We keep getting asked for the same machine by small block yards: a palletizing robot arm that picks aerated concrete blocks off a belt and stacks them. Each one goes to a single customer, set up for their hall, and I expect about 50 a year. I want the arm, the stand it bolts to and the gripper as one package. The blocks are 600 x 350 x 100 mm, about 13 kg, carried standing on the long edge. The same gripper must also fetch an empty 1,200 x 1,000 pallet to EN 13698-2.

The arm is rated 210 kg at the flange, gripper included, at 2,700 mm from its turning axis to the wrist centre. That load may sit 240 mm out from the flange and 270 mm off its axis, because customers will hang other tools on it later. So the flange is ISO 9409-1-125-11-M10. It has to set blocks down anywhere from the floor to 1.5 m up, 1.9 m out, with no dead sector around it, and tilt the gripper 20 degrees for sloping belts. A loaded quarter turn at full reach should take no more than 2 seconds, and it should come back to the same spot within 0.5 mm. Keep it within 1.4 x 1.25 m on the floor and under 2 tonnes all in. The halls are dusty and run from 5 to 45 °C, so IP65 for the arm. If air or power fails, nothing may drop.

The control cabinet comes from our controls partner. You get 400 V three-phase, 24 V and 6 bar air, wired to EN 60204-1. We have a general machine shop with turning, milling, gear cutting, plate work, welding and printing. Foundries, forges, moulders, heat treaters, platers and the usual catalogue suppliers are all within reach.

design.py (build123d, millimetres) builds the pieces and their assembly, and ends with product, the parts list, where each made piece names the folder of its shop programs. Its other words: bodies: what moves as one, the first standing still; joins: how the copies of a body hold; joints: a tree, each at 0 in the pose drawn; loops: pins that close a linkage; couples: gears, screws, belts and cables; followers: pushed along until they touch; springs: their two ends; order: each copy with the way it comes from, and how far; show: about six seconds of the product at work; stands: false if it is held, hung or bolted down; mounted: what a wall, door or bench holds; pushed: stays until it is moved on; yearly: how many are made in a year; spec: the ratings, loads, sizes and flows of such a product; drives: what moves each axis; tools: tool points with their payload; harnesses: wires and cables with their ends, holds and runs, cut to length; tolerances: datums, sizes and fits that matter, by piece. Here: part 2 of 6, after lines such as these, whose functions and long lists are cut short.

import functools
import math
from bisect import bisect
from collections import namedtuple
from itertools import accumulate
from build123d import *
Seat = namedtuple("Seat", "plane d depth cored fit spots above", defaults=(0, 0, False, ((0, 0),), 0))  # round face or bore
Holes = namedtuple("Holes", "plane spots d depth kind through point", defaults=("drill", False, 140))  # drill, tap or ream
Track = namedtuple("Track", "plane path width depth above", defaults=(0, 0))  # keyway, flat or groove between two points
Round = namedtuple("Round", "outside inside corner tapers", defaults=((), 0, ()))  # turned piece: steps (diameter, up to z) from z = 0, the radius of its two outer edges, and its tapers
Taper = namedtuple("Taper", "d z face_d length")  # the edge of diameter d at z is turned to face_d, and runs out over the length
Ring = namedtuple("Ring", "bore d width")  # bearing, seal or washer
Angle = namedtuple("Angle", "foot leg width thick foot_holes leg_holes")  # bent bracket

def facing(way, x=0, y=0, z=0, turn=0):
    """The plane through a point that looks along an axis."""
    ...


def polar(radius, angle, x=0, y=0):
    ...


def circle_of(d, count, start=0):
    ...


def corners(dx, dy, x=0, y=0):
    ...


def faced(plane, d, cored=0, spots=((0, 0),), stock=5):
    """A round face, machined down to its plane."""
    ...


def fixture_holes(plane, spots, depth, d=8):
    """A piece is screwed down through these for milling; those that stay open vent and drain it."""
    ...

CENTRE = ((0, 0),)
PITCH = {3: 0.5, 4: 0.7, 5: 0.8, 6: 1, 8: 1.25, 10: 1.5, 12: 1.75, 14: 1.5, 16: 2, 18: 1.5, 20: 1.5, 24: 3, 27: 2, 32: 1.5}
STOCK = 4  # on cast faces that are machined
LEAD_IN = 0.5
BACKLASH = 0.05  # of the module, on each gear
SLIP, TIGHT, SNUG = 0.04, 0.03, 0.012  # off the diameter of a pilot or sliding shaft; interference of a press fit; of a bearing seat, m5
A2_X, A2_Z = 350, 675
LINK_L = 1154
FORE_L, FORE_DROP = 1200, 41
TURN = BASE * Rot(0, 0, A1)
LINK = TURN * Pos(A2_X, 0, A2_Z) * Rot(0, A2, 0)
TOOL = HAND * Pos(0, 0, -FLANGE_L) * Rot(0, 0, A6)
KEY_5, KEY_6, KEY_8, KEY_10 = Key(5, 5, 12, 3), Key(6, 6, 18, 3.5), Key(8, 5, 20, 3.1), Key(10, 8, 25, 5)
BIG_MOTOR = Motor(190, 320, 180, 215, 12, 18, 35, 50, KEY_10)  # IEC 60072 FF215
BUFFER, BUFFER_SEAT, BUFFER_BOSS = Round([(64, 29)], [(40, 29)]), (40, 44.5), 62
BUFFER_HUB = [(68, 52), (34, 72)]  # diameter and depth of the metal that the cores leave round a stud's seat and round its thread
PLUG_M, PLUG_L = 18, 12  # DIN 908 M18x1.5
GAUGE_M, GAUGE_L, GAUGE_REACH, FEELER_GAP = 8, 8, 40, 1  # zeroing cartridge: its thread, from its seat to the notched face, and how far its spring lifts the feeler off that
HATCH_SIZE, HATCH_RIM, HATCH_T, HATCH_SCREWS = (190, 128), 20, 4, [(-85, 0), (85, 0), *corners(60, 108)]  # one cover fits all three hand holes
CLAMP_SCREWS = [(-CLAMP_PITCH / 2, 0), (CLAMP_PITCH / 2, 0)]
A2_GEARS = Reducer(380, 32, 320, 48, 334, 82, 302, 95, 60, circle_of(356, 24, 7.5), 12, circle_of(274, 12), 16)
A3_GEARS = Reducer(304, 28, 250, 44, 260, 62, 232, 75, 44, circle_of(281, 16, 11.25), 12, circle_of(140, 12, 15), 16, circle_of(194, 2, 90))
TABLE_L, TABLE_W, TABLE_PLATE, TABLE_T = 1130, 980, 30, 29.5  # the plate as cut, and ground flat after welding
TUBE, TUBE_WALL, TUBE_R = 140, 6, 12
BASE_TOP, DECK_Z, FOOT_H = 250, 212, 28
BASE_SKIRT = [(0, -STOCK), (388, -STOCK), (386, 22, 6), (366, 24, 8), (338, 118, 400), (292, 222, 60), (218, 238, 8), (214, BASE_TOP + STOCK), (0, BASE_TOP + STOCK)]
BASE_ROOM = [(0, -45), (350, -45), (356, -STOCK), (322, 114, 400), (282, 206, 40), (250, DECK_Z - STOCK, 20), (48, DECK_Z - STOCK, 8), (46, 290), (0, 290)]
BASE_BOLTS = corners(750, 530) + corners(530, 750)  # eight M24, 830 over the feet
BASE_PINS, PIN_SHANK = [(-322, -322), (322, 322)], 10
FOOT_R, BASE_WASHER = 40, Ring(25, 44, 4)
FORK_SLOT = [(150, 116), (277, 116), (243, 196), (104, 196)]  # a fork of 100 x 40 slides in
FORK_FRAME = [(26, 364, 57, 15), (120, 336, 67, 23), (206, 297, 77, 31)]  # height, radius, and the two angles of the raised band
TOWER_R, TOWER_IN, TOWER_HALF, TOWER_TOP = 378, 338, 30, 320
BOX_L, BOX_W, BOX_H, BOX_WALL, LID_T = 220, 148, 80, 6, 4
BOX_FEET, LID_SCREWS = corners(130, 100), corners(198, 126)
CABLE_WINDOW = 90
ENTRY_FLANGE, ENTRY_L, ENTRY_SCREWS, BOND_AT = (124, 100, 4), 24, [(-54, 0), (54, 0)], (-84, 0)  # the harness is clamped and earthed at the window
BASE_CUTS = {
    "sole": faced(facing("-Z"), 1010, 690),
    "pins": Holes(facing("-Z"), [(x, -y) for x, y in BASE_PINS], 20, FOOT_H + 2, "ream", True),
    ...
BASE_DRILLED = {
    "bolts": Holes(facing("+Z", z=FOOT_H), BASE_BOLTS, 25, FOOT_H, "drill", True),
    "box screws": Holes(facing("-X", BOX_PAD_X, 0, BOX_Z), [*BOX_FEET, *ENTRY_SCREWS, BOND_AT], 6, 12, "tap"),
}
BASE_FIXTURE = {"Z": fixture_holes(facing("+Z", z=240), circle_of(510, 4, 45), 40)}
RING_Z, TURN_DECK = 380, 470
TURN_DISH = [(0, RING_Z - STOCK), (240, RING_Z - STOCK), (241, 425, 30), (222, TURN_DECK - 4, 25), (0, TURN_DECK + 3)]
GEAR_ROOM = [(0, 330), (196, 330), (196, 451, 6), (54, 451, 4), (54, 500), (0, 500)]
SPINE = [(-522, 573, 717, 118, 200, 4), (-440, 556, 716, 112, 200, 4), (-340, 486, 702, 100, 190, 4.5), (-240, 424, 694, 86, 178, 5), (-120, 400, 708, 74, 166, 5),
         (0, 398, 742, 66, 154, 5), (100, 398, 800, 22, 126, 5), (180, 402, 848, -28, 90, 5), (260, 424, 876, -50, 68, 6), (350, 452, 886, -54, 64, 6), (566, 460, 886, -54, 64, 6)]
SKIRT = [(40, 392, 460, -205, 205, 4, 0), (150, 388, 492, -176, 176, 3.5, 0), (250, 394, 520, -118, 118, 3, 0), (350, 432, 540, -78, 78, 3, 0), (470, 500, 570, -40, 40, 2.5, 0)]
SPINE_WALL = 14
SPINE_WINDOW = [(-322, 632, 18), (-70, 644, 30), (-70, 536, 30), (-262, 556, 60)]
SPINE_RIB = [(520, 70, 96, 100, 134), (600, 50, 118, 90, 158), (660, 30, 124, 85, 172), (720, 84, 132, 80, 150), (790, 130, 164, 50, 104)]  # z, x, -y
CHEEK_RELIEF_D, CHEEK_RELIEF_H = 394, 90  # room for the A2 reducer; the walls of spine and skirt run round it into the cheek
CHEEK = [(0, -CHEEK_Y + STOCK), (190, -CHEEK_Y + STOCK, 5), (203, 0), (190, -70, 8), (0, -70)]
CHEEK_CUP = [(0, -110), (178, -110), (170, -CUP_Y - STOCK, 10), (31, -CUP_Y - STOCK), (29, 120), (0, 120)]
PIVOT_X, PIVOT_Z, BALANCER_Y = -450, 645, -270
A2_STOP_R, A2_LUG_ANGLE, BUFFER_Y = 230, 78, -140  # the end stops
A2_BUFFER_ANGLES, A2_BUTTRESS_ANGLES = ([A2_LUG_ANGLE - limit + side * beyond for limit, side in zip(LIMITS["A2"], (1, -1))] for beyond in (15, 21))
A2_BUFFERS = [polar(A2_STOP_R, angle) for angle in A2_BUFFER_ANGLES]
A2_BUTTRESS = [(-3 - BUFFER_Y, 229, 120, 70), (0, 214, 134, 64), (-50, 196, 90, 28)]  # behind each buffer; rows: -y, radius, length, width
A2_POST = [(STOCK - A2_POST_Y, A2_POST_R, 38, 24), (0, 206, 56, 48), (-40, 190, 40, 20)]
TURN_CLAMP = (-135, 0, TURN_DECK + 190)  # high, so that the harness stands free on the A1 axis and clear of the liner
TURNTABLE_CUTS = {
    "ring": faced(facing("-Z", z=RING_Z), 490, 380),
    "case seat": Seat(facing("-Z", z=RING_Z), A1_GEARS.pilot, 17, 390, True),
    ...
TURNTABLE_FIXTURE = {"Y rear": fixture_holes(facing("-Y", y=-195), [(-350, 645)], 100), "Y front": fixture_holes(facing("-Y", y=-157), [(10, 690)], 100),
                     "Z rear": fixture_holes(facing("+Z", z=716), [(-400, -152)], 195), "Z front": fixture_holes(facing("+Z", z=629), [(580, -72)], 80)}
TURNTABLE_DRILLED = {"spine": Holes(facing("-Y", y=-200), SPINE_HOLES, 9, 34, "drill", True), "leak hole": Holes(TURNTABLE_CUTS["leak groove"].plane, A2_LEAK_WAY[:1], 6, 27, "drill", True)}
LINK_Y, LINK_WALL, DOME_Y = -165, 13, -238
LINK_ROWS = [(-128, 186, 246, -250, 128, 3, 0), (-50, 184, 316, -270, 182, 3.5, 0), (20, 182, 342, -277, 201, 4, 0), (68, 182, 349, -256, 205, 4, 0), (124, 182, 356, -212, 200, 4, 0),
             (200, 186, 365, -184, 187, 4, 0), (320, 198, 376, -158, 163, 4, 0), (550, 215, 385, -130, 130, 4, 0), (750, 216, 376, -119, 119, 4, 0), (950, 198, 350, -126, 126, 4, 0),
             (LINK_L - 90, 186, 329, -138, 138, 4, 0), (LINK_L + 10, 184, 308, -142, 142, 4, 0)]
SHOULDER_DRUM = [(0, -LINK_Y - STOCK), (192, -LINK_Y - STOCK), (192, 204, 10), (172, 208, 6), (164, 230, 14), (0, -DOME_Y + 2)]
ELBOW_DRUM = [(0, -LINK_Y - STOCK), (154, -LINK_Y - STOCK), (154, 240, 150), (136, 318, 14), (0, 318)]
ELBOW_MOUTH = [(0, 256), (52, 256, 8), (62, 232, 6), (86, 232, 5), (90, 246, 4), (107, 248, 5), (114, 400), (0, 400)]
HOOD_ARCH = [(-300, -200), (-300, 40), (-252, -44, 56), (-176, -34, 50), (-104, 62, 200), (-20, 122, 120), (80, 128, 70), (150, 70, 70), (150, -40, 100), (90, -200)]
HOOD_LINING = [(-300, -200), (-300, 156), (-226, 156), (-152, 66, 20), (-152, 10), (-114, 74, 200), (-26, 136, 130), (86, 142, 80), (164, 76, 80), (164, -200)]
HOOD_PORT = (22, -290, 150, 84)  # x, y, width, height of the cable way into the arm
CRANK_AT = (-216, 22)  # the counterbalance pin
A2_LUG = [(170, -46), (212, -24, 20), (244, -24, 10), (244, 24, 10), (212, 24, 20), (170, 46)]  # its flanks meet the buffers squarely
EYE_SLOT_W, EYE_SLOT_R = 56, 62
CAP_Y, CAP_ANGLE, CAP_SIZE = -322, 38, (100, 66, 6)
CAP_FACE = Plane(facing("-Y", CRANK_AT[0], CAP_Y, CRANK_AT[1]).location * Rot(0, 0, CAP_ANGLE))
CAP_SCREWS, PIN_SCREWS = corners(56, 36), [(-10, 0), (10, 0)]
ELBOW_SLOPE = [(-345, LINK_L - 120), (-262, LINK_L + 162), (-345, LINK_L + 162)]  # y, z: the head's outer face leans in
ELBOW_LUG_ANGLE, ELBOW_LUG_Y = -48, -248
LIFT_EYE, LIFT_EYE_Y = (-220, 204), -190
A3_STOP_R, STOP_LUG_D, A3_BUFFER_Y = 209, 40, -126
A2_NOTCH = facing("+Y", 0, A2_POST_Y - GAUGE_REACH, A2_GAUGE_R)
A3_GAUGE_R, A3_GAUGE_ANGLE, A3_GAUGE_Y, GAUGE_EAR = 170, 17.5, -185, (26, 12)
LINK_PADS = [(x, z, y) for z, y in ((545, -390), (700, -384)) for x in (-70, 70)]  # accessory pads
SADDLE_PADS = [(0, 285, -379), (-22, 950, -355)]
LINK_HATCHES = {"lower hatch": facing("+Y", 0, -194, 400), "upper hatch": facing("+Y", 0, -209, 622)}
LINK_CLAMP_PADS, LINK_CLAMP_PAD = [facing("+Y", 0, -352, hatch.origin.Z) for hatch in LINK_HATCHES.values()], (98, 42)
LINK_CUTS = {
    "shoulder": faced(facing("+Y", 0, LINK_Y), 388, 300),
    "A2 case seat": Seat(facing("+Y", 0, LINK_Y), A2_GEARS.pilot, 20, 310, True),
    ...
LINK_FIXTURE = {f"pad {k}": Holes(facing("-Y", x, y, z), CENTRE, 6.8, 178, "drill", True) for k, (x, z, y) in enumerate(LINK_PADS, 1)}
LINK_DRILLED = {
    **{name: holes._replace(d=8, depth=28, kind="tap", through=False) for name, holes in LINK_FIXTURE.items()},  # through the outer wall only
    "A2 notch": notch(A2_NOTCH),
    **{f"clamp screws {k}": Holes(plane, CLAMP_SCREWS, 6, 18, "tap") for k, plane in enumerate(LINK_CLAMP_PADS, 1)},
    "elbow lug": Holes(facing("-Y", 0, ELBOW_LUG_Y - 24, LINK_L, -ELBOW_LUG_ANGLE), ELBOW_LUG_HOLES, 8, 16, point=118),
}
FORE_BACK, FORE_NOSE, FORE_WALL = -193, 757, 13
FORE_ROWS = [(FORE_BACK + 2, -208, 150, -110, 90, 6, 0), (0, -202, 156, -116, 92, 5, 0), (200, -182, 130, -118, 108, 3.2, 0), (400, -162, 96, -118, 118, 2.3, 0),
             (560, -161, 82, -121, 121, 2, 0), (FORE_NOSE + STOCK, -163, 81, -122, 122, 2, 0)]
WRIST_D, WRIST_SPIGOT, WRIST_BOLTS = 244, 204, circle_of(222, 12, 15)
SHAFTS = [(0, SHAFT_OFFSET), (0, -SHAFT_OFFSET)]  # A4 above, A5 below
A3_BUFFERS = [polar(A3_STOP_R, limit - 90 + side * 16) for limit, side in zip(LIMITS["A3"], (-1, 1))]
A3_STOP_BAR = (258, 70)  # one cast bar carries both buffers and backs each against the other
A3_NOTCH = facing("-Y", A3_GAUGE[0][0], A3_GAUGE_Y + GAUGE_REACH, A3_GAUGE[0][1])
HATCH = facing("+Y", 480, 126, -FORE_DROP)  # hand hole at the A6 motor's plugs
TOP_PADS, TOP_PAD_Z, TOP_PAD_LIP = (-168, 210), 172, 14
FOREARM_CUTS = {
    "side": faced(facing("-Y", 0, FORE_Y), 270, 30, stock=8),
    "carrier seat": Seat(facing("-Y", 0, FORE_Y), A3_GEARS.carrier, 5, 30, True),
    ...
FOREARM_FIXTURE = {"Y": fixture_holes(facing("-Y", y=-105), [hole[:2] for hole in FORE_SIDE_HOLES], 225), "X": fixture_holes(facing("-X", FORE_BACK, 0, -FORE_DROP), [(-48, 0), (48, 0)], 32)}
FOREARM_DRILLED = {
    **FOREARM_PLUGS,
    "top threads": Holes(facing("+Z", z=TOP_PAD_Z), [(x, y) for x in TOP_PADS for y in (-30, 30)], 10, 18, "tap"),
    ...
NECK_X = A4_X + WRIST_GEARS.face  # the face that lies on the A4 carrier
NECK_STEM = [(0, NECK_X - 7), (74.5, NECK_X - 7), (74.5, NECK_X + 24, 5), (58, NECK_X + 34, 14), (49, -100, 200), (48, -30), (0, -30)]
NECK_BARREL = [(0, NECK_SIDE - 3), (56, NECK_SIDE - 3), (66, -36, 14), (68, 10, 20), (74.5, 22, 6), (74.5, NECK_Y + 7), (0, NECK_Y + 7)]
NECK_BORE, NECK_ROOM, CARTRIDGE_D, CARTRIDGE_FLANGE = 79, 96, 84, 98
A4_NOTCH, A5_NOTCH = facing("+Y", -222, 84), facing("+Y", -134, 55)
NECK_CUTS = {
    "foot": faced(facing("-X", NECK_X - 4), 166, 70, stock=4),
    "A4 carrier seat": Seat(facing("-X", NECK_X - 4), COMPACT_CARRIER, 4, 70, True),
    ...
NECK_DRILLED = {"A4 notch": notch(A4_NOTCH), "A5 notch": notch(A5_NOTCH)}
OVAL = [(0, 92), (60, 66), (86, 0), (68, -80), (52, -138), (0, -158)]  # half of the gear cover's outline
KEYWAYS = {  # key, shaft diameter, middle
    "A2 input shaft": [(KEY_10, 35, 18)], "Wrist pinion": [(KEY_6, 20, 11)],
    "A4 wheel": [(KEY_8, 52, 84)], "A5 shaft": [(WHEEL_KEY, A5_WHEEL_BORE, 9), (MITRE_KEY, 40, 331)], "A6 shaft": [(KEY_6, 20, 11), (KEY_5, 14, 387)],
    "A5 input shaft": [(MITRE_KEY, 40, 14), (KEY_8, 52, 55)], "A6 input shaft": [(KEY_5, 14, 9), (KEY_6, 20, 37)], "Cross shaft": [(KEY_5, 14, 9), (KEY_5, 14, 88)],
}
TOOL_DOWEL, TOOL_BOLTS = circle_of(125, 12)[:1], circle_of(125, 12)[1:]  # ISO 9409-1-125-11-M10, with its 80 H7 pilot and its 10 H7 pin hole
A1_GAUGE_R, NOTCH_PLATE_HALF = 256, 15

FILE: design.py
STOP_COVER_T, STOP_COVER_IN = 20, 247
STOP_COVER_CUTS = {"screws": Holes(facing("+Z", z=STOP_COVER_T), BASE_CUTS["cover screws"].spots, 11, STOP_COVER_T, "drill", True),
                   "gauge": Holes(facing("+Z", -A1_GAUGE_R, 0, STOP_COVER_T), CENTRE, GAUGE_M, STOP_COVER_T, "tap", True)}
TABLE_CLIP = (-60, -446)
TABLE_CUTS = {
    "bolts": Holes(facing("+Z", z=TABLE_T), BASE_BOLTS, 24, TABLE_T, "tap", True),
    "pins": Holes(facing("+Z", z=TABLE_T), BASE_PINS, 14, PIN_SHANK + 1, "ream", point=118),
    "pin screws": Holes(facing("+Z", z=TABLE_T - 12), BASE_PINS, 6, TABLE_T - 12, "tap", True),
    "clip": Holes(facing("+Z", z=TABLE_T), [TABLE_CLIP], 5, 9, "tap"),
}
VENT = {"vent": Holes(facing("+Y", 0, TUBE / 2, 60), CENTRE, 6, TUBE_WALL, "drill", True)}

# ================================================================ counterbalance: x along the rod, zero at the rear pivot
CRANK = (TURN.inverse() * LINK * Pos(CRANK_AT[0], 0, CRANK_AT[1])).position
SPAN = math.hypot(CRANK.X - PIVOT_X, CRANK.Z - PIVOT_Z)
CYLINDER = TURN * Pos(PIVOT_X, BALANCER_Y, PIVOT_Z) * Rot(0, -math.degrees(math.atan2(CRANK.Z - PIVOT_Z, CRANK.X - PIVOT_X)), 0)
ROD = CYLINDER * Pos(SPAN, 0, 0) * Rot(0, 180, 0)
Eye = namedtuple("Eye", "d thick stem width")
REAR_EYE, ROD_EYE = Eye(140, 60, 72, 70), Eye(88, 40, 88, 50)
BARREL_X, MANIFOLD_X, MANIFOLD_T = 80, 366, 50
# The collar is turned on the barrel, and bevelled for the one weld to the manifold. The bore is honed after welding; it runs out in a relief at the plug, and leads the piston's seal in at 20 degrees
BARREL = Round([(70, 246), (87, 252), (84, 286), (70, 300)], [(57, 15), (56, 300)], tapers=[Taper(84, 286, 72, -6), Taper(56, 300, 59, -4)])
BARREL_VENT = {"vent": Holes(facing("+X", 35, 0, 11), CENTRE, 6, 7, "tap", True)}  # the dry side breathes through a filter
BARREL_PLUG = Round([(27, 27), (23.5, 32), (70, 40), (56.9, 47)])
ROD_D, ROD_CHROME = 36, 0.02  # over its polished hard chrome, a rod for seals to ISO 5597 and 6195
ROD_GROUND_D = ROD_D - 2 * ROD_CHROME
PISTON_ROD = Round([(27, 27), (23.5, 32), (ROD_GROUND_D, 404), (23.5, 409), (27, 436)], tapers=[Taper(ROD_GROUND_D, 32, 33, 4)])
ROD_TRACK = (40, 398)  # induction-hardened wherever gland, seal and wiper run; shoulders, reliefs and threads stay tough
PISTON = Round([(55.6, 4), (53, 13.7), (55.6, 19), (46, 27), (55.6, 32)], [(28.3, 5), (27, 32)])  # only its guide ring and its seal touch the barrel
PISTON_GUIDE, PISTON_SEAL, ROD_SEAL, ROD_WIPER = Ring(53, 56 - SLIP, 9.5), Ring(46, 57.4, 7.6), Ring(34.7, 46, 7), Ring(35.2, 44, 4.8)  # the seals' grooves are to ISO 7425, 5597 and 6195
MANIFOLD_BORE = 60  # the piston's seal passes the oil ways untouched
ROD_GLAND = Round([(MANIFOLD_BORE - SLIP, 5), (55, 9), (MANIFOLD_BORE - SLIP, 16), (102, 40), (56, 50)], [(36.06, 27), (ROD_SEAL.d, 35), (36.06, 42), (ROD_WIPER.d, 47), (41.5, 50)],
                  tapers=[Taper(MANIFOLD_BORE - SLIP, 0, 58, 2)])
GLAND_SCREWS = circle_of(80, 4, 45)
GLAND_CUTS = {"screw seats": faced(facing("+Z", z=29), 17.5, spots=GLAND_SCREWS, stock=11), "screws": Holes(facing("+Z", z=29), GLAND_SCREWS, 11, 13, "drill", True)}
MANIFOLD_D, MANIFOLD_W, MANIFOLD_HALF, ACCUMULATOR_Z, MANOMETER_Z = 102, 50, 126, 100, 88
ACCUMULATOR_PORTS, SPOT_FACE = [(0, -ACCUMULATOR_Z), (0, ACCUMULATOR_Z)], 0.5
MANOMETER_PORT = facing("+Z", 0, MANOMETER_Z, MANIFOLD_T - SPOT_FACE)
CHARGING_PORT = facing("-X", 3 - MANIFOLD_D / 2, 0, MANIFOLD_T / 2)
MANIFOLD_CUTS = {
    "barrel seat": Seat(facing("-Z"), 70.1, 14),
    "accumulator faces": faced(facing("-Z", z=SPOT_FACE), 40, spots=ACCUMULATOR_PORTS, stock=1),
    "accumulators": Holes(facing("-Z", z=SPOT_FACE), ACCUMULATOR_PORTS, PLUG_M, 18, "tap"),
    "bore": Seat(facing("+Z", z=MANIFOLD_T), MANIFOLD_BORE, 36, 0, True),
    "gland screws": Holes(facing("+Z", z=MANIFOLD_T), GLAND_SCREWS, 10, 20, "tap"),
    "manometer face": faced(MANOMETER_PORT, 24, stock=1),
    "manometer": Holes(MANOMETER_PORT, CENTRE, 14, 16, "tap"),
    "charging face": faced(CHARGING_PORT, 32, stock=4),
    "charging way": Holes(CHARGING_PORT, CENTRE, 6, 22, "drill", True),
    "charging": Holes(CHARGING_PORT, CENTRE, 14, 10.5, "tap"),
    **{f"{name} {way}": cut for way, side in (("+Y", 1), ("-Y", -1)) for end in [facing(way, 0, side * MANIFOLD_HALF, MANIFOLD_T / 2)]
       for name, cut in (("end", faced(end, 76, stock=3)), ("oil way", Holes(end, CENTRE, 12, 100, "drill", True)), ("plug", Holes(end, CENTRE, PLUG_M, PLUG_L + 3, "tap")))},
}
ACCUMULATOR = [(0, -14), (9, -14), (9, 0), (17, 0), (17, 12), (60, 22, 50), (60, 150, 48), (17, 160), (17, 168), (11, 168), (11, 182, 2), (0, 182)]
ACCUMULATOR_HEXAGONS, ACCUMULATOR_SEAM = [(36, 1, 14), (27, 168, 179)], 86  # of the oil port and of the gas valve's cap; the girth weld
MANOMETER_D, MANOMETER_T, MANOMETER_UP, MANOMETER_TICKS = 63, 26, 40, 21
BELLOWS_X, BELLOWS_FOLDS, BELLOWS_R = MANIFOLD_X + MANIFOLD_T + 24, 6, (26, 52)  # the folds are deep enough to open over the whole stroke
BELLOWS_L = SPAN - ROD_EYE.stem - BELLOWS_X
PIVOT_PIN = Round([(50 - SLIP, 42), (48, 62), (40 + SNUG, 89.5)], [(17.5, 89.5)])  # it ends short of the ball, which the washer clamps
PIVOT_WASHER = Ring(17, 50, 6)
CRANK_PIN = Round([(40 + SNUG, 102)])
EYE_SPACER = Round([(46, 13)], [(40.2, 13)])
CRANK_PIN_CUTS = {"screws": Holes(facing("+Z", z=102), PIN_SCREWS, 8, 16, "tap")}

# ================================================================ boxes, clamps and brackets
BOARD_L, BOARD_W, BOARD_T, BOARD_Z, BOARD_SCREWS = 176, 80, 1.6, 16, corners(164, 68) + [(7, -34), (7, 34)]
DATA_HEADER, RESOLVER_HEADERS = (-45, 31), [(x, y) for x in (-10, 24, 58) for y in (-31, 31)]
EARTH_BAR, EARTH_BAR_X, EARTH_WAYS = (9, 78, 8), BOARD_SCREWS[1][0], [(0, 6.5 * k) for k in range(-4, 5)]  # one protective conductor to each way, EN 60204-1
EARTH_BAR_SCREWS = [(0, y) for x, y in BOARD_SCREWS if x == EARTH_BAR_X]
BOX_GLAND = facing("-X", -BOX_L / 2 - 2, 0, 52)
BOX_CUTS = {
    "back": faced(facing("-Z"), 280, stock=4),
    "feet": Holes(facing("-Z"), BOX_FEET, 6.6, BOX_WALL + 1, "drill", True),
    "rim": faced(facing("+Z", z=BOX_H), 280, 120, stock=4),
    "foot faces": faced(facing("+Z", z=BOX_WALL - 0.5), 30, spots=BOX_FEET, stock=1.5),
    "lid screws": Holes(facing("+Z", z=BOX_H), LID_SCREWS, 6, 13, "tap"),
    "gland face": faced(BOX_GLAND, 52),
    "gland": Holes(BOX_GLAND, CENTRE, 32, 11, "tap", True),
}
BOX_FLOOR = BOX_CUTS["foot faces"].plane
JUNCTION_CUTS = {
    **BOX_CUTS,
    "window": Seat(facing("+Z", z=BOARD_Z + 2), CABLE_WINDOW, BOARD_Z + 2.5),
    "entry face": Track(BOX_FLOOR, [(side * (ENTRY_FLANGE[0] - ENTRY_FLANGE[1]) / 2, 0) for side in (-1, 1)], ENTRY_FLANGE[1] + 4, 0, 1.5),
    "bond face": faced(BOX_FLOOR, 30, spots=[BOND_AT], stock=1.5),
    "entry and bond screws": Holes(facing("-Z"), [*ENTRY_SCREWS, BOND_AT], 6.6, BOX_WALL + 1, "drill", True),
    "posts": faced(facing("+Z", EARTH_BAR_X, 0, BOARD_Z), 24, spots=EARTH_BAR_SCREWS, stock=3),
    "earth bar screws": Holes(facing("+Z", EARTH_BAR_X, 0, BOARD_Z), EARTH_BAR_SCREWS, 4, 10, "tap"),
}
CONVERTER_CUTS = {**BOX_CUTS, "posts": faced(facing("+Z", z=BOARD_Z), 24, spots=BOARD_SCREWS, stock=3), "board screws": Holes(facing("+Z", z=BOARD_Z), BOARD_SCREWS, 4, 10, "tap")}
POWER_SOCKET, POWER_FLANGE, POWER_SCREWS, POWER_AT = (82, 35), (115, 43), corners(103, 32), (35, 0)  # size 16B, EN 175301-801
DATA_AT, TOOL_AT, AIR_AT, EARTH_AT = (-45, -35), (-45, 30), (-8, -48), (35, 48)
CONNECTOR_CUTS = {name: Holes(facing("+Z", *at, LID_T), spots, m, LID_T, "tap", True) for name, at, spots, m in (
    ("power screws", POWER_AT, POWER_SCREWS, 4), ("sockets", (0, 0), [DATA_AT, TOOL_AT], 20), ("air", AIR_AT, CENTRE, 14), ("earth", EARTH_AT, CENTRE, 8))}
GASKET_T, LID_GAP = 2, 1.6  # the lid comes down on a washer at each screw
EARTH_NUT, LUG_T = 4, 1.1
CONDUIT_D, BUNDLE_D, MOTOR_LINE_D, TOOL_LINE_D = 55, 34, 19, 15
CLAMP_W, CLAMP_H, CLAMP_EAR, CLAMP_WALL, CLAMP_RIB, POST_H = 40, 36, 11, 5, (3, 6), 81
CLAMP_WASHER = Ring(6.4, 12, 1.6)  # ISO 7089 M6
CLAMP_SEAT = CLAMP_EAR + CLAMP_WASHER.width
BEND_R, BRACKET_R = 1.25, 5  # inside radius in thicknesses; corner radius
CLAMP_ANGLE = Angle(44, 240, 60, 6, ([(-18, 28), (18, 28)], 9), [(0, TURN_CLAMP[2] - TURN_DECK + z, 6) for z, _ in CLAMP_SCREWS])
CONDUIT_ANGLE = Angle(42, 184, 100, 6, ([(-26, 22), (26, 22)], 11), [(24, 93, 6), (24, 169, 6), (43, 177, 5)])
ELBOW_ANGLE = Angle(44, 68, 190, 6, ([(-35, 28), (-75, 28)], 9), [(84, 46, 6), (8, 46, 6)])
CLIP_OFFSET, CLIP_W, CLIP_T = 19, 15, 2.5
SOCKET_D, SOCKET_H, SOCKET_L, SOCKET_Y = 26, 18, 38, 17

# ================================================================ block clamp: z = 0 is the tool flange, y runs along the block
ADAPTER_L, ADAPTER_PILOT = 91, 46  # both ends have a pilot and dowels
DOWEL_L, DOWEL_OUT = 22, 8  # spring pins; each is pressed to the end of its hole, and shut in by a blind hole in the top plate
ADAPTER = Round([(80 - SLIP, 6), (165, 22), (92, ADAPTER_L), (ADAPTER_PILOT - SLIP, ADAPTER_L + 8)], [(36, ADAPTER_L + 8)])
ADAPTER_CUTS = {
    "flange bolts": Holes(facing("-Z", z=6), TOOL_BOLTS, 11, 16, "drill", True),
    "dowel": Holes(facing("-Z", z=6), [(x, -y) for x, y in TOOL_DOWEL], 10, 16, "ream", True),
    "plate screws": Holes(facing("+Z", z=ADAPTER_L), circle_of(68, 6), 12, 23, "tap"),
    "plate dowels": Holes(facing("+Z", z=ADAPTER_L), circle_of(72, 2, 90), 10, DOWEL_L - DOWEL_OUT, "ream", point=118),
}
FRAME_TOP, FRAME_H, FRAME_L, FRAME_W, FRAME_T = -100, 122, 1050, 270, 10
TOP_PLATE_W, TOP_PLATE_T, TOP_SCREWS = 190, 15, corners(190, 140)
FRAME_DOWELS = [(0, -70), (0, 70)]
TOP_PLATE_CUTS = {"pilot": Seat(facing("+Z", z=TOP_PLATE_T), ADAPTER_PILOT, TOP_PLATE_T + 0.5, 40, True)}
TOP_PLATE_FIXTURE = {"Z": fixture_holes(facing("+Z", z=TOP_PLATE_T), TOP_SCREWS, TOP_PLATE_T)}
TOP_PLATE_DRILLED = {
    "screws": Holes(facing("+Z", z=TOP_PLATE_T), TOP_SCREWS + ADAPTER_CUTS["plate screws"].spots, 13.5, TOP_PLATE_T, "drill", True),
    "adapter dowels": Holes(facing("+Z", z=TOP_PLATE_T), ADAPTER_CUTS["plate dowels"].spots, 10, DOWEL_OUT + 0.5, "ream", point=118),
    "frame dowels": Holes(facing("-Z"), FRAME_DOWELS, 10, DOWEL_OUT + 0.5, "ream", point=118),
    "clip": Holes(facing("+Z", 116, 10, TOP_PLATE_T), CENTRE, 5, TOP_PLATE_T, "tap", True),
}
CROSS_T, CROSS_Y = 20, (-510, -70, 70, 510)
CROSS_CUTS = {"screws": Holes(facing("+Y", 0, 0, CROSS_T / 2), [(-95, 0), (95, 0)], 12, 23, "tap"), "dowel": Holes(facing("+Y", 0, 0, CROSS_T / 2), CENTRE, 10, DOWEL_L - DOWEL_OUT, "ream", point=118)}
HOOK_Y, HOOK_Z, HOOK_X, HOOK_L, HOOK_W = 455, -280, 250, 340, 76
HOOK_SLOTS, HOOK_SLOT = (100, 195), (56, 22)
# Swung out, the hooks pass over an empty EN 13698-2 pallet; swinging back to 106 degrees, they close on its 1,000 mm with their claws level under the deck.
# The claws then bear outside the pivots, so the pallet's weight keeps the hooks shut, with or without air.
HOOK_SWING = 120
CLAW, CLAW_SCREWS = [(228, -18, 5), (322, -18, 5), (305, -78, 3), (317, -81, 3), (340, -18), (340, 18, 5), (228, 18, 5)], [(242, 0), (262, 0)]
HOOK_CUTS = {"claw screws": Holes(facing("+Z", z=FRAME_T), CLAW_SCREWS, 8, FRAME_T, "tap", True)}
HOOK_SHAFT = Round([(20, 112), (25, 388), (20, 500)])
KEYWAYS["Hook shaft"] = [(KEY_6, 20, 25), (KEY_8, 25, 320), (KEY_6, 20, 475)]
HOOK_HUB = Round([(36, 46), (HOOK_W, 112)], [(28, 60), (20 - 2 * TIGHT, 112)])
HUB_CUTS = {"screws": Holes(facing("+Z", z=112), corners(34, 34), 8, 18, "tap")}
BUSH = Round([(32, FRAME_T), (39, FRAME_T + 2.8)], [(25.06, FRAME_T + 2.8)])
LEAD_BUSH = Round([(32, FRAME_T + 1.5), (38, FRAME_T + 3.5)], [(28, FRAME_T + 3.5)])  # keeps the switch leads off the side plate's edges; it stands 1.5 proud inside the frame
ACTUATOR_W, ACTUATOR_L, ACTUATOR_SCREWS = 104, 130, corners(64, 64)
ACTUATOR_PORTS = [(0, 50), (0, 90)]
VALVE_SIZE, VALVE_Y, VALVE_Z, VALVE_SCREWS = (150, 92, 30), 118, -166, [(-20, 34), (62, 34), (-20, -34), (62, -34)]
VALVE_PORTS = [(x, y) for y in (12, -12) for x in (-26, -2, 22, 46)]
THROTTLES = [(y, 11) for y in range(-33, 34, 22)]
SWITCH_SIZE = (8, 6, 26)  # magnetic position switch
FRAME_SLOTS = [(side * 440, z) for side in (-1, 1) for z in (-135, -185)]
SIDE_CUTS = {"bushes": Seat(facing("+Z", z=FRAME_T), 32, FRAME_T + 0.5, 28, True, [(-HOOK_Y, HOOK_Z), (HOOK_Y, HOOK_Z)])}
SIDE_HOLES = [(side * (VALVE_Y + x), VALVE_Z + z) for side in (-1, 1) for x, z in VALVE_SCREWS] + [(side * HOOK_Y + y, HOOK_Z + z) for side in (-1, 1) for y, z in ACTUATOR_SCREWS]
BED_Z, BED_W, BED_L = FRAME_TOP - FRAME_H - FRAME_T, 330, 600
SEAT_DEPTH = 2  # the seats of rails and carriages are milled after welding
BED_FIXTURE = {"Z": fixture_holes(facing("-Z"), corners(200, 110) + corners(200, 550), FRAME_T + SEAT_DEPTH)}
RAIL_Y, RAIL_SECTION, RAIL_HOLES = 230, [(10, 0), (10, 8), (7.3, 10), (7.3, 12), (10, 14), (10, 17.5)], [(x, 0) for x in range(-150, 151, 60)]
CARRIAGE_SIZE, CARRIAGE_SCREWS = (77.5, 44, 30), corners(36, 32)
BED_SEATS = {f"rail seat {k}": Track(facing("-Z", 0, side * (RAIL_Y + 2)), [(-BED_W / 2, 0), (BED_W / 2, 0)], 24, SEAT_DEPTH) for k, side in enumerate((-1, 1), 1)}  # each rail lies against the inner wall
BED_CUTS = {"rail screws": Holes(facing("-Z", z=SEAT_DEPTH), [(x, side * RAIL_Y) for side in (-1, 1) for x, _ in RAIL_HOLES], 5, FRAME_T, "tap", True)}
RAM_X, RAM_Z, RAM_W, RAM_L, RAM_BORE, RAM_STROKE, RAM_SCREWS = 150, -292, 80, 109, 63, 60, corners(56.5, 56.5)  # ISO 21287, bore 63
RAM_PORT, TEE_H, TEE_BRANCH = 40, 20, 11  # the tee on the rod side, which also pilots the check valve
BEAM_L, BEAM_T, BEAM_TOP, BEAM_H, BEAM_OPEN = 580, 20, BED_Z - CARRIAGE_SIZE[2] - FRAME_T, 103, 121
JAW_SIZE, JAW_Y, JAW_Z, JAW_SCREWS = (200, 194), 112, -422, [(x, 72) for x in (-72, -24, 24, 72)]
JAW_SLOTS, JAW_SLOT = [(-48, 8), (48, 8)], (64, 11)
JAW_CUTS = {"screws": Holes(facing("+Z", z=FRAME_T), JAW_SCREWS, 10, FRAME_T, "tap", True)}
SLIDE_SEATS = {f"carriage seat {k}": Track(facing("+Z", 0, y, FRAME_T + SEAT_DEPTH), [(-34, 0), (34, 0)], CARRIAGE_SIZE[1] + 2, SEAT_DEPTH) for k, y in enumerate((-RAIL_Y, RAIL_Y), 1)}
SLIDE_CUTS = {"screws": Holes(facing("-Z"), [(x, side * RAIL_Y + y) for side in (-1, 1) for x, y in CARRIAGE_SCREWS], 5.5, FRAME_T, "drill", True)}
BEAM_CUTS = {
    "jaw screws": Holes(facing("-Z"), [(side * JAW_Y + y, -JAW_Z - z) for side in (-1, 1) for y, z in JAW_SCREWS], 11, BEAM_T, "drill", True),
    "rod screw": Holes(facing("+Z", 0, RAM_Z, BEAM_T), CENTRE, 11, BEAM_T, "drill", True),
}
PAD_SIZE, PAD_DROP = (190, 110, 8), 38
BLOCK_SIZE, BLOCK_TOP = (100, 600, 350), -395
JAWS_SHUT, JAW_BARS = (RAM_STROKE, 26), (6, 4)  # how far each jaw has come in, and its air pressure: the first stands at the end of its stroke, the second presses the block against it
JAWS = [TOOL * Rot(0, 0, turn) * Pos(shut - BEAM_OPEN, 0, 0) for turn, shut in zip((0, 180), JAWS_SHUT)]
HALVES = [TOOL, TOOL * Rot(0, 0, 180)]


# ================================================================ features
def outline(points, plane=Plane.XY):
    """A closed sketch through (x, y) corners; a third number rounds that corner."""
    with BuildSketch() as sketch:
        turning = sum(a[0] * b[1] - b[0] * a[1] for a, b in zip(points, [*points[1:], points[0]]))
        Polygon(*[p[:2] for p in points][::1 if turning > 0 else -1], align=None)
        for x, y, radius in (p for p in points if len(p) == 3):
            fillet(sketch.vertices().sort_by_distance((x, y, 0))[0], radius)
    return plane * sketch.sketch.face()


def spun(profile, plane=Plane.XY, mode=Mode.ADD):
    """Revolves a (radius, height) profile about the plane's normal."""
    return revolve(outline(profile, Plane(plane.origin, x_dir=plane.x_dir, z_dir=-plane.y_dir)), Axis(plane.origin, plane.z_dir), mode=mode)


def boss(d, z0, z1, plane=Plane.XY, spots=CENTRE, mode=Mode.ADD, draft=0):
    """Round bosses or bores from z0 to z1; with draft, d holds at z1."""
    with Locations(*[plane.location * Pos(x, y, (z0 + z1) / 2) for x, y in spots]):
        if draft:
            Cone(d / 2 + (z1 - z0) * math.tan(math.radians(draft)), d / 2, z1 - z0, mode=mode)
        else:
            Cylinder(d / 2, abs(z1 - z0), mode=mode)


def bore(d, z0, z1, plane=Plane.XY, spots=CENTRE):
    boss(d, z0, z1, plane, spots, Mode.SUBTRACT)


def block(x0, x1, y0, y1, z0, z1, mode=Mode.ADD):
    with Locations(((x0 + x1) / 2, (y0 + y1) / 2, (z0 + z1) / 2)):
        Box(abs(x1 - x0), abs(y1 - y0), abs(z1 - z0), mode=mode)


def rounded_rectangle(length, width, radius, plane=Plane.XY):
    return outline([(x, y, radius) for x, y in corners(length, width)], plane)


def pad(length, width, radius, z0, z1, plane=Plane.XY, draft=3, mode=Mode.ADD):
    """A drafted pad with round corners; the sizes hold at z1."""
    grow = (z1 - z0) * math.tan(math.radians(draft))
    loft([rounded_rectangle(length + 2 * grow, width + 2 * grow, radius + grow, plane.offset(z0)), rounded_rectangle(length, width, radius, plane.offset(z1))], ruled=True, mode=mode)


def hatch_rim(plane, depth):
    pad(*HATCH_SIZE, HATCH_SIZE[1] / 2 - 2, -depth, STOCK, plane, draft=8)


def hatch_opening(plane):
    pad(*(size - 2 * HATCH_RIM for size in HATCH_SIZE), HATCH_SIZE[1] / 2 - HATCH_RIM - 2, -50, 40, plane, draft=0)


def sector(r0, r1, middle, half, radius, z=0):
    """A sketch of part of a ring, with round corners."""
    with BuildSketch(Plane.XY.offset(z)) as sketch:
        Circle(r1)
        Circle(r0, mode=Mode.SUBTRACT)
        Polygon((0, 0), polar(2 * r1, middle - half), polar(2 * r1, middle + half), align=None, mode=Mode.INTERSECT)
        fillet([v for v in sketch.vertices() if abs(v.Y) > 1], radius)
    return sketch.sketch


def track_sketch(path, width):
    with BuildSketch() as sketch:
        SlotCenterPoint(tuple((a + b) / 2 for a, b in zip(*path)), path[1], width)
    return sketch.sketch.face()


def tap_drill(d):
    return round(d - PITCH[d] + 0.01, 1)


def drilled_depth(holes):
    """Depth of a hole's full diameter: a blind thread has three pitches to spare."""
    return holes.depth + (1 if holes.through else {"tap": 3 * PITCH.get(holes.d, 0), "ream": 1, "drill": 0}[holes.kind])


def cutters(cut):
    """The metal that a face, seat, track or pattern of holes takes away."""
    if isinstance(cut, Track):
        return [extrude(cut.plane.offset(-cut.depth) * track_sketch(cut.path, cut.width), cut.depth + cut.above, dir=cut.plane.z_dir, mode=Mode.PRIVATE)]
    r = cut.d / 2
    if isinstance(cut, Seat):
        mouth = [(r, -LEAD_IN), (r + LEAD_IN + cut.above, cut.above)] if cut.fit else [(r, cut.above)]
        profile = [(0, -cut.depth), (r, -cut.depth), *mouth, (0, cut.above)]
    elif cut.through:
        profile = [(0, -drilled_depth(cut)), (r, -drilled_depth(cut)), (r, 0), (0, 0)]
    else:
        core, deep = tap_drill(cut.d) / 2 if cut.kind == "tap" else r, drilled_depth(cut)
        profile = [(0, -deep - core / math.tan(math.radians(cut.point / 2))), (core, -deep), *([(core, -cut.depth), (r, -cut.depth)] if core < r else []), (r, 0), (0, 0)]
    cutter = spun(profile, mode=Mode.PRIVATE)
    return [place * cutter for place in at_holes(cut)]


def machine(*lists):
    """Takes faces, seats, tracks and holes out of the part in hand."""
    add([cutter for cuts in lists for cut in cuts.values() for cutter in cutters(cut)], mode=Mode.SUBTRACT)


def at_holes(cut, lift=0):
    """A place on each hole of a pattern, lifted by what lies under the screw's head."""
    return [cut.plane.location * Pos(x, y, lift) for x, y in cut.spots]


def stepped(steps):
    """The (radius, z) corners of a list of steps."""
    return [p for (d, z), z0 in zip(steps, [0, *(s[1] for s in steps)]) for p in ((d / 2, z0), (d / 2, z))]


def turned(piece, plane=Plane.XY):
    """Revolves a stepped piece, with a lead-in at both ends of its outside and of its bore."""
    sides = []
    for steps, way in ((piece.outside, -1), (piece.inside or [(0, piece.outside[-1][1])], 1)):
        (r0, z0), *between, (r1, z1) = stepped(steps)
        sides.append([*([(r0 + way * LEAD_IN, z0), (r0, z0 + LEAD_IN)] if r0 else [(0, z0)]), *between, *([(r1, z1 - LEAD_IN), (r1 + way * LEAD_IN, z1)] if r1 else [(0, z1)])])
    if piece.corner:
        sides[0] = [(*edge, piece.corner) for edge in stepped(piece.outside)]
    spun(sides[0] + sides[1][::-1], plane)
    for d, z, face_d, length in piece.tapers:
        spun([(d / 2, z), (face_d / 2, z), (d / 2, z + length)], plane, Mode.SUBTRACT)


def length_of(piece):
    return piece.outside[-1][1]


def keyway(key, d, z):
    """The seat of a parallel key on the +x side of a shaft, its middle at z."""
    half = (key.length - key.width) / 2
    return Track(facing("+X", d / 2, 0, z), [(0, -half), (0, half)], key.width, key.sunk)


def keyways(name):
    return {f"keyway {k}": keyway(*seat) for k, seat in enumerate(KEYWAYS[name], 1)}


def key_top(key, d):
    """How far a hub's keyway reaches from the axis."""
    return d / 2 - key.sunk + key.height + 0.3


def hub_keyway(key, d, z0, z1):
    block(0, key_top(key, d), -key.width / 2, key.width / 2, z0, z1, Mode.SUBTRACT)


def tooth_gap(module, teeth, backlash=BACKLASH, addendum=1.05):
    """The gap between two involute teeth of 20 degrees, on +x."""
    pitch = module * teeth / 2
    base, root, tip = pitch * math.cos(math.radians(20)), pitch - 1.25 * module, pitch + addendum * module

    def involute(r):
        pressure = math.acos(min(base / r, 1))
        return math.tan(pressure) - pressure

    def flank(r, side):
        return polar(r, side * math.degrees((math.pi / 2 + backlash) / teeth - involute(pitch) + involute(r)))

    start = max(base, root)
    with BuildSketch() as gap:
        with BuildLine():
            for side in (-1, 1):
                ThreePointArc(flank(start, side), flank((start + tip) / 2, side), flank(tip, side))
                if start > root:
                    Line(flank(root, side), flank(start, side))
            Line(flank(root, -1), flank(root, 1))
            Polyline(flank(tip, -1), (tip + module, 0), flank(tip, 1))
        make_face()
    return gap.face()


def cut_teeth(gear):
    """Spur teeth, the first on +x."""
    gap = tooth_gap(gear.module, gear.teeth)
    extrude([Pos(0, 0, gear.z0) * Rot(0, 0, (k + 0.5) * 360 / gear.teeth) * gap for k in range(gear.teeth)], gear.z1 - gear.z0, dir=(0, 0, 1), mode=Mode.SUBTRACT)


def spline_bore(spline):
    """The sketch of the broached hole that a splined shaft slides in."""
    with BuildSketch() as hole:
        Circle(spline.module * (spline.teeth / 2 + 1.2))
        with PolarLocations(0, spline.teeth):
            add(tooth_gap(spline.module, spline.teeth, 0, 1.3), mode=Mode.SUBTRACT)
        Circle(spline.module * (spline.teeth - 0.8) / 2)
    return hole.face()


# ================================================================ sculpted bodies
def cross_section(x, y0, y1, z0, z1, n, mid, slope):
    """The outline across X at x: y0 to y1 wide at height mid, z0 to z1 high. n: 2 an ellipse, 3 full, 6 nearly square; (above, below) if they differ. Both halves lean in from mid by slope, the draft."""
    y, half, edges = (y0 + y1) / 2, (y1 - y0) / 2, []
    for high, power in zip((z1 - mid, z0 - mid), n if isinstance(n, tuple) else (n, n)):
        lean = min(slope * abs(high), 0.6 * half)
        turns = [k * math.pi / 400 for k in range(401)]
        rise = [abs(math.sin(t)) ** (2 / power) if 0 < k < 400 else 0 for k, t in enumerate(turns)]
        fine = [Vector(x, y + (half - lean * r) * math.copysign(abs(math.cos(t)) ** (2 / power), math.cos(t)), mid + high * r) for t, r in zip(turns, rise)]
        run = [0, *accumulate((b - a).length for a, b in zip(fine, fine[1:]))]
        spots = [(bisect(run, s := run[-1] * k / 12) - 1, s) for k in range(1, 12)]
        points = [fine[0], *(fine[i] + (fine[i + 1] - fine[i]) * ((s - run[i]) / (run[i + 1] - run[i])) for i, s in spots), fine[-1]]
        ways = [Vector(0, -lean, way * high).normalized() * (run[-1] / 12) for way in (1, -1)]
        edges.append(Edge.make_spline(points, ways, parameters=list(range(13)), scale=False))
    return Wire(edges)

def rounded(s, depth, how):
    """Rows that close the end s over depth: a "dome", a barrel about "y" or "z" (which narrows at its tip, for draft), or "flat" with an edge of that radius."""
    x, y0, y1, z0, z1, n, mid = s
    y, out = (y0 + y1) / 2, []
    for f in (0.12, 0.2, 0.3, 0.4, 0.5, 0.6, 0.7, 0.8, 0.87, 0.93, 0.97, 0.99, 1):
        fy, fz = {"dome": (f, f), "y": (1, f), "z": (f, 1 - (1 - f) ** 4 * 1.3), "flat": (1, 1)}[how]
        edge = abs(depth) * (1 - f) * (how == "flat")
        out.append((x + depth * (1 - math.sqrt(1 - f * f)), y + (y0 - y) * fy + edge, y + (y1 - y) * fy - edge, mid + (z0 - mid) * fz + edge, mid + (z1 - mid) * fz - edge, n, mid))
    return out


def even(rows):
    """Rows at even steps, on curves that pass through the given ones and never overshoot them: a loft through uneven sections bulges."""
    flat = [(*r[:5], *(r[5] if isinstance(r[5], tuple) else (r[5], r[5])), r[6]) for r in rows]
    steps = [math.hypot(b[0] - a[0], max(abs(v - u) for u, v in zip(a[1:5], b[1:5]))) for a, b in zip(flat, flat[1:])]
    rates = [[(v - u) / h for u, v in zip(a, b)] for a, b, h in zip(flat, flat[1:], steps)]
    slopes = [rates[0], *([2 * p * q / (p + q) if p * q > 0 else 0 for p, q in zip(a, b)] for a, b in zip(rates, rates[1:])), rates[-1]]
    out, count = [], min(max(round(sum(steps) / 15), 20), 40)
    for i in range(count):
        s, k = i * sum(steps) / (count - 1), 0
        while k < len(steps) - 1 and s > steps[k]:
            s, k = s - steps[k], k + 1
        t, h = s / steps[k], steps[k]
        r = [(1 + 2 * t) * (1 - t) ** 2 * a + t * (1 - t) ** 2 * h * p + t * t * (3 - 2 * t) * b + t * t * (t - 1) * h * q for a, b, p, q in zip(flat[k], flat[k + 1], slopes[k], slopes[k + 1])]
        out.append((*r[:5], (r[5], r[6]), r[7]))
    return out


def laid(rows, wall, start, end, past):
    rows = [(*r[:5], r[5] if len(r) > 5 else 2.5, r[6] if len(r) > 6 else (r[3] + r[4]) / 2) for r in rows]
    if wall:
        slope = lambda k, i: (rows[min(k + 1, len(rows) - 1)][i] - rows[max(k - 1, 0)][i]) / (rows[min(k + 1, len(rows) - 1)][0] - rows[max(k - 1, 0)][0])
        rows = [(r[0], *(r[i] + wall * math.hypot(1, slope(k, i)) * (1 if i % 2 else -1) for i in range(1, 5)), *r[5:]) for k, r in enumerate(rows)]
    for way, how in ((1, start), (-1, end)):
        first, rest = (rows[0], rows[1:]) if way > 0 else (rows[-1], rows[-2::-1])
        first = (first[0] + way * (wall if how else -past * bool(wall)), *first[1:])
        rows = ((rounded(first, way * max(how[0] - wall, 1), how[1]) if how else [first]) + rest)[::way]
    return even(rows)


def body(rows, wall=0.0, start=None, end=None, past=1.0, draft=1.5, at=Plane.XY):
    """A smooth solid along X through rows (x, y0, y1, z0, z1, n, mid). start, end: (depth, how) closes that end. With wall: the room inside."""
    rows = laid(rows, wall, start, end, past)
    near = [(rows[max(k - 1, 0)], rows[min(k + 1, len(rows) - 1)]) for k in range(len(rows))]
    steep = [min(math.hypot(1, max(abs(b[1] - a[1]), abs(b[2] - a[2])) / (b[0] - a[0])), 4) for a, b in near]
    return Solid.make_loft([at * cross_section(*r, math.tan(math.radians(draft)) * s) for r, s in zip(rows, steep)])


# ================================================================ castings: the outside, the rooms in it, and the machined piece
UPRIGHT = Plane((0, 0, 0), x_dir=(0, 0, 1), z_dir=(1, 0, 0))  # rows that run up z


@functools.cache
def base_outside():
    with BuildPart() as outside:
        spun(BASE_SKIRT)
        with BuildSketch(Plane.XY.offset(-STOCK)):
            with PolarLocations(0, 4):
                add(outline([(300, 120), (415, 240, FOOT_R), (415, 282, FOOT_R), (282, 415, FOOT_R), (240, 415, FOOT_R), (120, 300)]))
        extrude(amount=FOOT_H + 2 + STOCK, taper=3)
        band = loft([outline([polar(r - 6, a + 4), polar(r + 9, a), polar(r + 12, (a + b) / 2) + (r,), polar(r + 9, b), polar(r - 6, b - 4), polar(r - 60, (a + b) / 2)], Plane.XY.offset(z))
                     for z, r, a, b in FORK_FRAME], mode=Mode.PRIVATE)
        add([band, band.mirror(Plane.XZ), band.mirror(Plane.YZ), Rot(0, 0, 180) * band])
        loft([sector(235, TOWER_R + 6, 180, TOWER_HALF + 3, 14, 10), sector(240, TOWER_R, 180, TOWER_HALF + 1, 14, BASE_TOP)], ruled=True)
        loft([sector(TOWER_IN - 3, TOWER_R - 0.5, 180, TOWER_HALF + 0.6, 14, BASE_TOP), sector(TOWER_IN, TOWER_R - 3, 180, TOWER_HALF, 14, TOWER_TOP + STOCK)], ruled=True)
        pad(196, 130, 12, -30, 0, BASE_DRILLED["box screws"].plane, draft=8)
    return outside.part


@functools.cache
def base_rooms():
    with BuildPart() as rooms:
        spun(BASE_ROOM)
        for side in (-1, 1):
            extrude(outline([(side * x, z, 14) for x, z in FORK_SLOT], Plane.XZ), 345, both=True)
        loft([sector(200, TOWER_R - 13, 180, TOWER_HALF - 1, 14, -40), sector(204, TOWER_R - 18, 180, TOWER_HALF - 2, 14, DECK_Z - STOCK - 1)], ruled=True)
        boss(CABLE_WINDOW, -120, 30, BASE_DRILLED["box screws"].plane)
    return rooms.part


def make_base():
    with BuildPart() as base:
        add(base_outside())
        add(base_rooms(), mode=Mode.SUBTRACT)
        machine(BASE_FIXTURE, BASE_CUTS, BASE_DRILLED)
    return base.part


@functools.cache
def turntable_outside():
    cuts = TURNTABLE_CUTS
    with BuildPart() as outside:
        add(body(SPINE, start=(72, "z"), end=(212, "z"), at=Plane.XZ))
        spun(TURN_DISH)
        spun(CHEEK, facing("-Y", A2_X, 0, A2_Z))
        add(body(SKIRT, at=Plane.XZ))
        add(body([(z, y0, y1, x0, x1, 1.8) for z, x0, x1, y0, y1 in SPINE_RIB], at=UPRIGHT))
        for angle, rows in [(90, A2_POST), *((angle, A2_BUTTRESS) for angle in A2_BUTTRESS_ANGLES)]:
            loft([outline([(x, y, width / 2 - 1) for x, y in corners(width, length, radius)], facing("-Y", A2_X, -out, A2_Z, angle)) for out, radius, length, width in rows], ruled=True)
        boss(BUFFER_BOSS, -6, STOCK, cuts["buffer faces"].plane, A2_BUFFERS, draft=2)
        bore(CHEEK_RELIEF_D, STOCK, CHEEK_RELIEF_H, cuts["cheek"].plane)
        boss(96, -70, STOCK, cuts["pivot face"].plane, draft=12)
        boss(250, -42, STOCK, cuts["A1 motor pad"].plane)
        boss(70, -16, STOCK + 1, cuts["bracket pad"].plane)
        pad(104, 36, 10, -50, STOCK, cuts["conduit pad"].plane)
        boss(24, -50, STOCK, cuts["box pads"].plane, BOX_FEET, draft=3)
    return outside.part


@functools.cache
def turntable_rooms():
    with BuildPart() as rooms:
        add(body([(-486, 570, 714, 120, 196, 4), *SPINE[1:10]], SPINE_WALL, past=-16, at=Plane.XZ))
        add(body(SKIRT[1:], SPINE_WALL, past=-20, at=Plane.XZ))
        spun([(0, 300), (246, 300), (246, 420), (212, TURN_DECK + 2), (0, TURN_DECK + 2)], mode=Mode.SUBTRACT)
        bore(376, -200, 200, TURNTABLE_CUTS["cheek"].plane)
        bore(CHEEK_RELIEF_D + 2 * SPINE_WALL, -SPINE_WALL, CHEEK_RELIEF_H, TURNTABLE_CUTS["cheek"].plane)
        bore(44, -90, 0, TURNTABLE_CUTS["pivot face"].plane)
        bore(BUFFER_HUB[1][0], -BUFFER_HUB[1][1], 0, TURNTABLE_CUTS["buffer faces"].plane, A2_BUFFERS[:1])
        extrude(outline(SPINE_WINDOW, Plane.XZ.offset(30)), 190)
        boss(42, -38, 40, TURNTABLE_CUTS["pivot face"].plane)
        pad(28, 92, 13, -76, 50, Plane(facing("-Y", A2_X, 0, A2_Z, A2_BUTTRESS_ANGLES[1]).location * Pos(219, 0)), draft=0)
        spun(GEAR_ROOM)
        spun(CHEEK_CUP, facing("-Y", A2_X, 0, A2_Z))
    return rooms.part


def make_turntable():
    with BuildPart() as turntable:
        add(turntable_outside())
        add(turntable_rooms(), mode=Mode.SUBTRACT)
        machine(TURNTABLE_FIXTURE, TURNTABLE_CUTS, TURNTABLE_DRILLED)
    return turntable.part


@functools.cache
def link_arm_outside():
    with BuildPart() as outside:
        add(body(LINK_ROWS, at=UPRIGHT))
        extrude(outline(HOOD_ARCH, Plane.XZ.offset(170)), 250, mode=Mode.SUBTRACT)
        spun(SHOULDER_DRUM, facing("-Y"))
        spun(ELBOW_DRUM, facing("-Y", z=LINK_L))
        extrude(outline(ELBOW_SLOPE, Plane.YZ), 200, both=True, mode=Mode.SUBTRACT)
        x, z = LIFT_EYE
        extrude(outline([(x + 90, z - 110), (x - 34, z - 26, 28), (x - 24, z + 34, 28), (x + 110, z + 66)], Plane.XZ.offset(-LIFT_EYE_Y)), 26)
        boss(42, 24, 30, facing("-Y", 0, LIFT_EYE_Y), [LIFT_EYE], draft=30)
        extrude(outline(A2_LUG, Plane(facing("-Y", 0, BUFFER_Y - 4).location * Rot(0, 0, A2_LUG_ANGLE))), 50)
        bore(390, STOCK, 40, LINK_CUTS["shoulder"].plane)
        boss(STOP_LUG_D, 2 - A3_BUFFER_Y, 215, facing("-Y", z=LINK_L - A3_STOP_R))
        boss(STOP_LUG_D + 2, -212, LINK_Y + 3, facing("+Y", z=LINK_L - A3_STOP_R), draft=45)
        boss(22, -34, STOCK, A2_NOTCH, draft=12)
        extrude(facing("-Y", 0, A3_GAUGE_Y, LINK_L, A3_GAUGE_ANGLE) * track_sketch([(140, 0), (A3_GAUGE_R, 0)], GAUGE_EAR[0]), GAUGE_EAR[1], dir=(0, 1, 0))
        pad(76, 40, 14, 130, 174, Plane(Pos(0, ELBOW_LUG_Y, LINK_L) * Rot(0, ELBOW_LUG_ANGLE, 0)), draft=10)
        pad(*CAP_SIZE[:2], 32, -22, STOCK, CAP_FACE)
        for x, z, y in LINK_PADS + SADDLE_PADS:
            boss(28, -30, 2 * ((x, z, y) in SADDLE_PADS), facing("-Y", x, y, z))
        pad(140, 16, 7, -20, 4, facing("-Y", 0, SADDLE_PADS[0][2], SADDLE_PADS[0][1]), draft=12)
        for plane in LINK_HATCHES.values():
            hatch_rim(plane, 26)
    return outside.part


@functools.cache
def link_arm_rooms():
    x, y, width, height = HOOD_PORT
    with BuildPart() as rooms:
        add(body(LINK_ROWS[2:-1], LINK_WALL, at=UPRIGHT))
        extrude(outline(HOOD_LINING, Plane.XZ.offset(170)), 250, mode=Mode.SUBTRACT)
        for hatch, seat in zip(LINK_HATCHES.values(), LINK_CLAMP_PADS):
            pad(*LINK_CLAMP_PAD, 12, -24, 0, seat, 15, Mode.SUBTRACT)
            hatch_opening(hatch)
        bore(344, 150, 232, facing("-Y"))
        bore(384, 150, 202, facing("-Y"))
        bore(310, 150, 236, facing("-Y", z=LINK_L))
        extrude(rounded_rectangle(width, height, 34, facing("+Z", x, y - 2, 70)), 110)
        spun(ELBOW_MOUTH, facing("-Y", z=LINK_L))
        extrude(rounded_rectangle(130, 76, 34, facing("+Z", 0, -278, LINK_L - 190)), 104)
        for gears, z in ((A2_GEARS, 0), (A3_GEARS, LINK_L)):
            spun([(0, 120), (gears.pilot / 2 - STOCK, 120), (gears.pilot / 2 - STOCK, 3 + gears.pilot_l - LINK_Y, 8), (0, 3 + gears.pilot_l - LINK_Y)], facing("-Y", z=z))
        slot = [(EYE_SLOT_R - 10, -90), (EYE_SLOT_R - 10, 30, 40), (-20, 120), (-110, 120), (-110, -90)]
        extrude(outline(slot, facing("-Y", CRANK_AT[0], BALANCER_Y, CRANK_AT[1])), EYE_SLOT_W / 2, both=True)
        boss(30, -LIFT_EYE_Y - 20, -LIFT_EYE_Y + 30, facing("-Y"), [LIFT_EYE])
    return rooms.part


def make_link_arm():
    with BuildPart() as arm:
        add(link_arm_outside())
        add(link_arm_rooms(), mode=Mode.SUBTRACT)
        machine(LINK_FIXTURE, LINK_CUTS, LINK_DRILLED)
    return arm.part


@functools.cache
def forearm_outside():
    cuts = FOREARM_CUTS
    with BuildPart() as outside:
        add(body(FORE_ROWS, at=Plane.XZ))
        boss(256, -40, STOCK, cuts["side"].plane, draft=12)
        boss(250, -50, STOCK, cuts["A3 motor pad"].plane, draft=12)
        pad(*A3_STOP_BAR, A3_STOP_BAR[1] / 2 - 1, -88, -3, Plane(cuts["buffer faces"].plane.location * Pos((Vector(A3_BUFFERS[0]) + Vector(A3_BUFFERS[1])) / 2) * Rot(0, 0, A3_GAUGE_ANGLE + 90)))
        boss(BUFFER_BOSS, -6, STOCK, cuts["buffer faces"].plane, A3_BUFFERS, draft=2)
        boss(20, -26, STOCK, A3_NOTCH, draft=3)
        hatch_rim(HATCH, 36)
        boss(54, -20, STOCK, cuts["gland face"].plane, draft=12)
        boss(26, -16, STOCK, cuts["clip face"].plane, draft=12)
        for x in TOP_PADS:
            pad(36, 100, 14, -80, 0, facing("+Z", x, 0, TOP_PAD_Z))
        pad(36, 90, 14, -TOP_PAD_LIP, 0, facing("+Z", TOP_PADS[0] - TOP_PAD_LIP, 0, TOP_PAD_Z))
        pad(44, 76, 14, -60, STOCK, cuts["bracket pad"].plane, draft=5)
        boss(26, -16, 0, FOREARM_DRILLED["saddle screw"].plane, draft=12)
        for _, z in SHAFTS:
            pad(122, 122, 12, -10, STOCK, facing("-X", FORE_BACK, 0, z - FORE_DROP))
    return outside.part


@functools.cache
def forearm_rooms():
    cuts = FOREARM_CUTS
    with BuildPart() as rooms:
        add(body([(FORE_BACK - 24, *FORE_ROWS[0][1:]), *FORE_ROWS[1:]], FORE_WALL, past=-50, at=Plane.XZ))
        bore(250, -35 - STOCK, 20, cuts["side"].plane)
        bore(250, -29, 20, cuts["A3 motor pad"].plane)
        for d, depth in BUFFER_HUB:
            bore(d, -depth, 0, cuts["buffer faces"].plane, A3_BUFFERS)
        boss(BUFFER_SEAT[0] - 2 * STOCK, STOCK - BUFFER_SEAT[1], 40, cuts["buffer faces"].plane, A3_BUFFERS[:1])
        hatch_opening(HATCH)
        boss(BIG_MOTOR.pilot - 6, -40, 50, cuts["A3 motor pad"].plane)
        boss(40, -50, 40, cuts["side"].plane, draft=2)
        boss(80, -40, 50, cuts["motor seats"].plane, SHAFTS)
        boss(WRIST_SPIGOT - 8, -70, 70, cuts["nose"].plane)
    return rooms.part


def make_forearm():
    with BuildPart() as forearm:
        add(forearm_outside())
        add(forearm_rooms(), mode=Mode.SUBTRACT)
        machine(FOREARM_FIXTURE, FOREARM_CUTS, FOREARM_DRILLED)
    return forearm.part


@functools.cache
def wrist_neck_outside():
    with BuildPart() as outside:
        spun(NECK_STEM, facing("+X"))
        spun(NECK_BARREL, facing("+Y"))
        for plane in (A4_NOTCH, A5_NOTCH):
            boss(16, -12, 3, plane, draft=8)
    return outside.part


@functools.cache
def wrist_neck_rooms():
    with BuildPart() as rooms:
        spun([(0, -90), (28, -90), (28, -40), (NECK_ROOM / 2, -40, 5), (NECK_ROOM / 2, 90), (0, 90)], facing("+Y"))
        boss(NECK_BORE, NECK_X - 50, 0, facing("+X"))
    return rooms.part


def make_wrist_neck():
    with BuildPart() as neck:
        add(wrist_neck_outside())
        add(wrist_neck_rooms(), mode=Mode.SUBTRACT)
        machine(NECK_CUTS, NECK_DRILLED)
    return neck.part


def oval(plane, inset=0):
    """The outline of the gear cover, drawn in by inset all round."""
    top, bottom, widest = OVAL[0][1], OVAL[-1][1], max(x for x, _ in OVAL)
    middle = (top + bottom) / 2
    half = [(x * (1 - inset / widest), middle + (z - middle) * (1 - inset / (top - middle))) for x, z in OVAL]
    with BuildSketch() as sketch:
        with BuildLine():
            Spline(*half[::-1], *[(-x, z) for x, z in half[1:-1]], periodic=True)
        make_face()
    return plane * sketch.face()
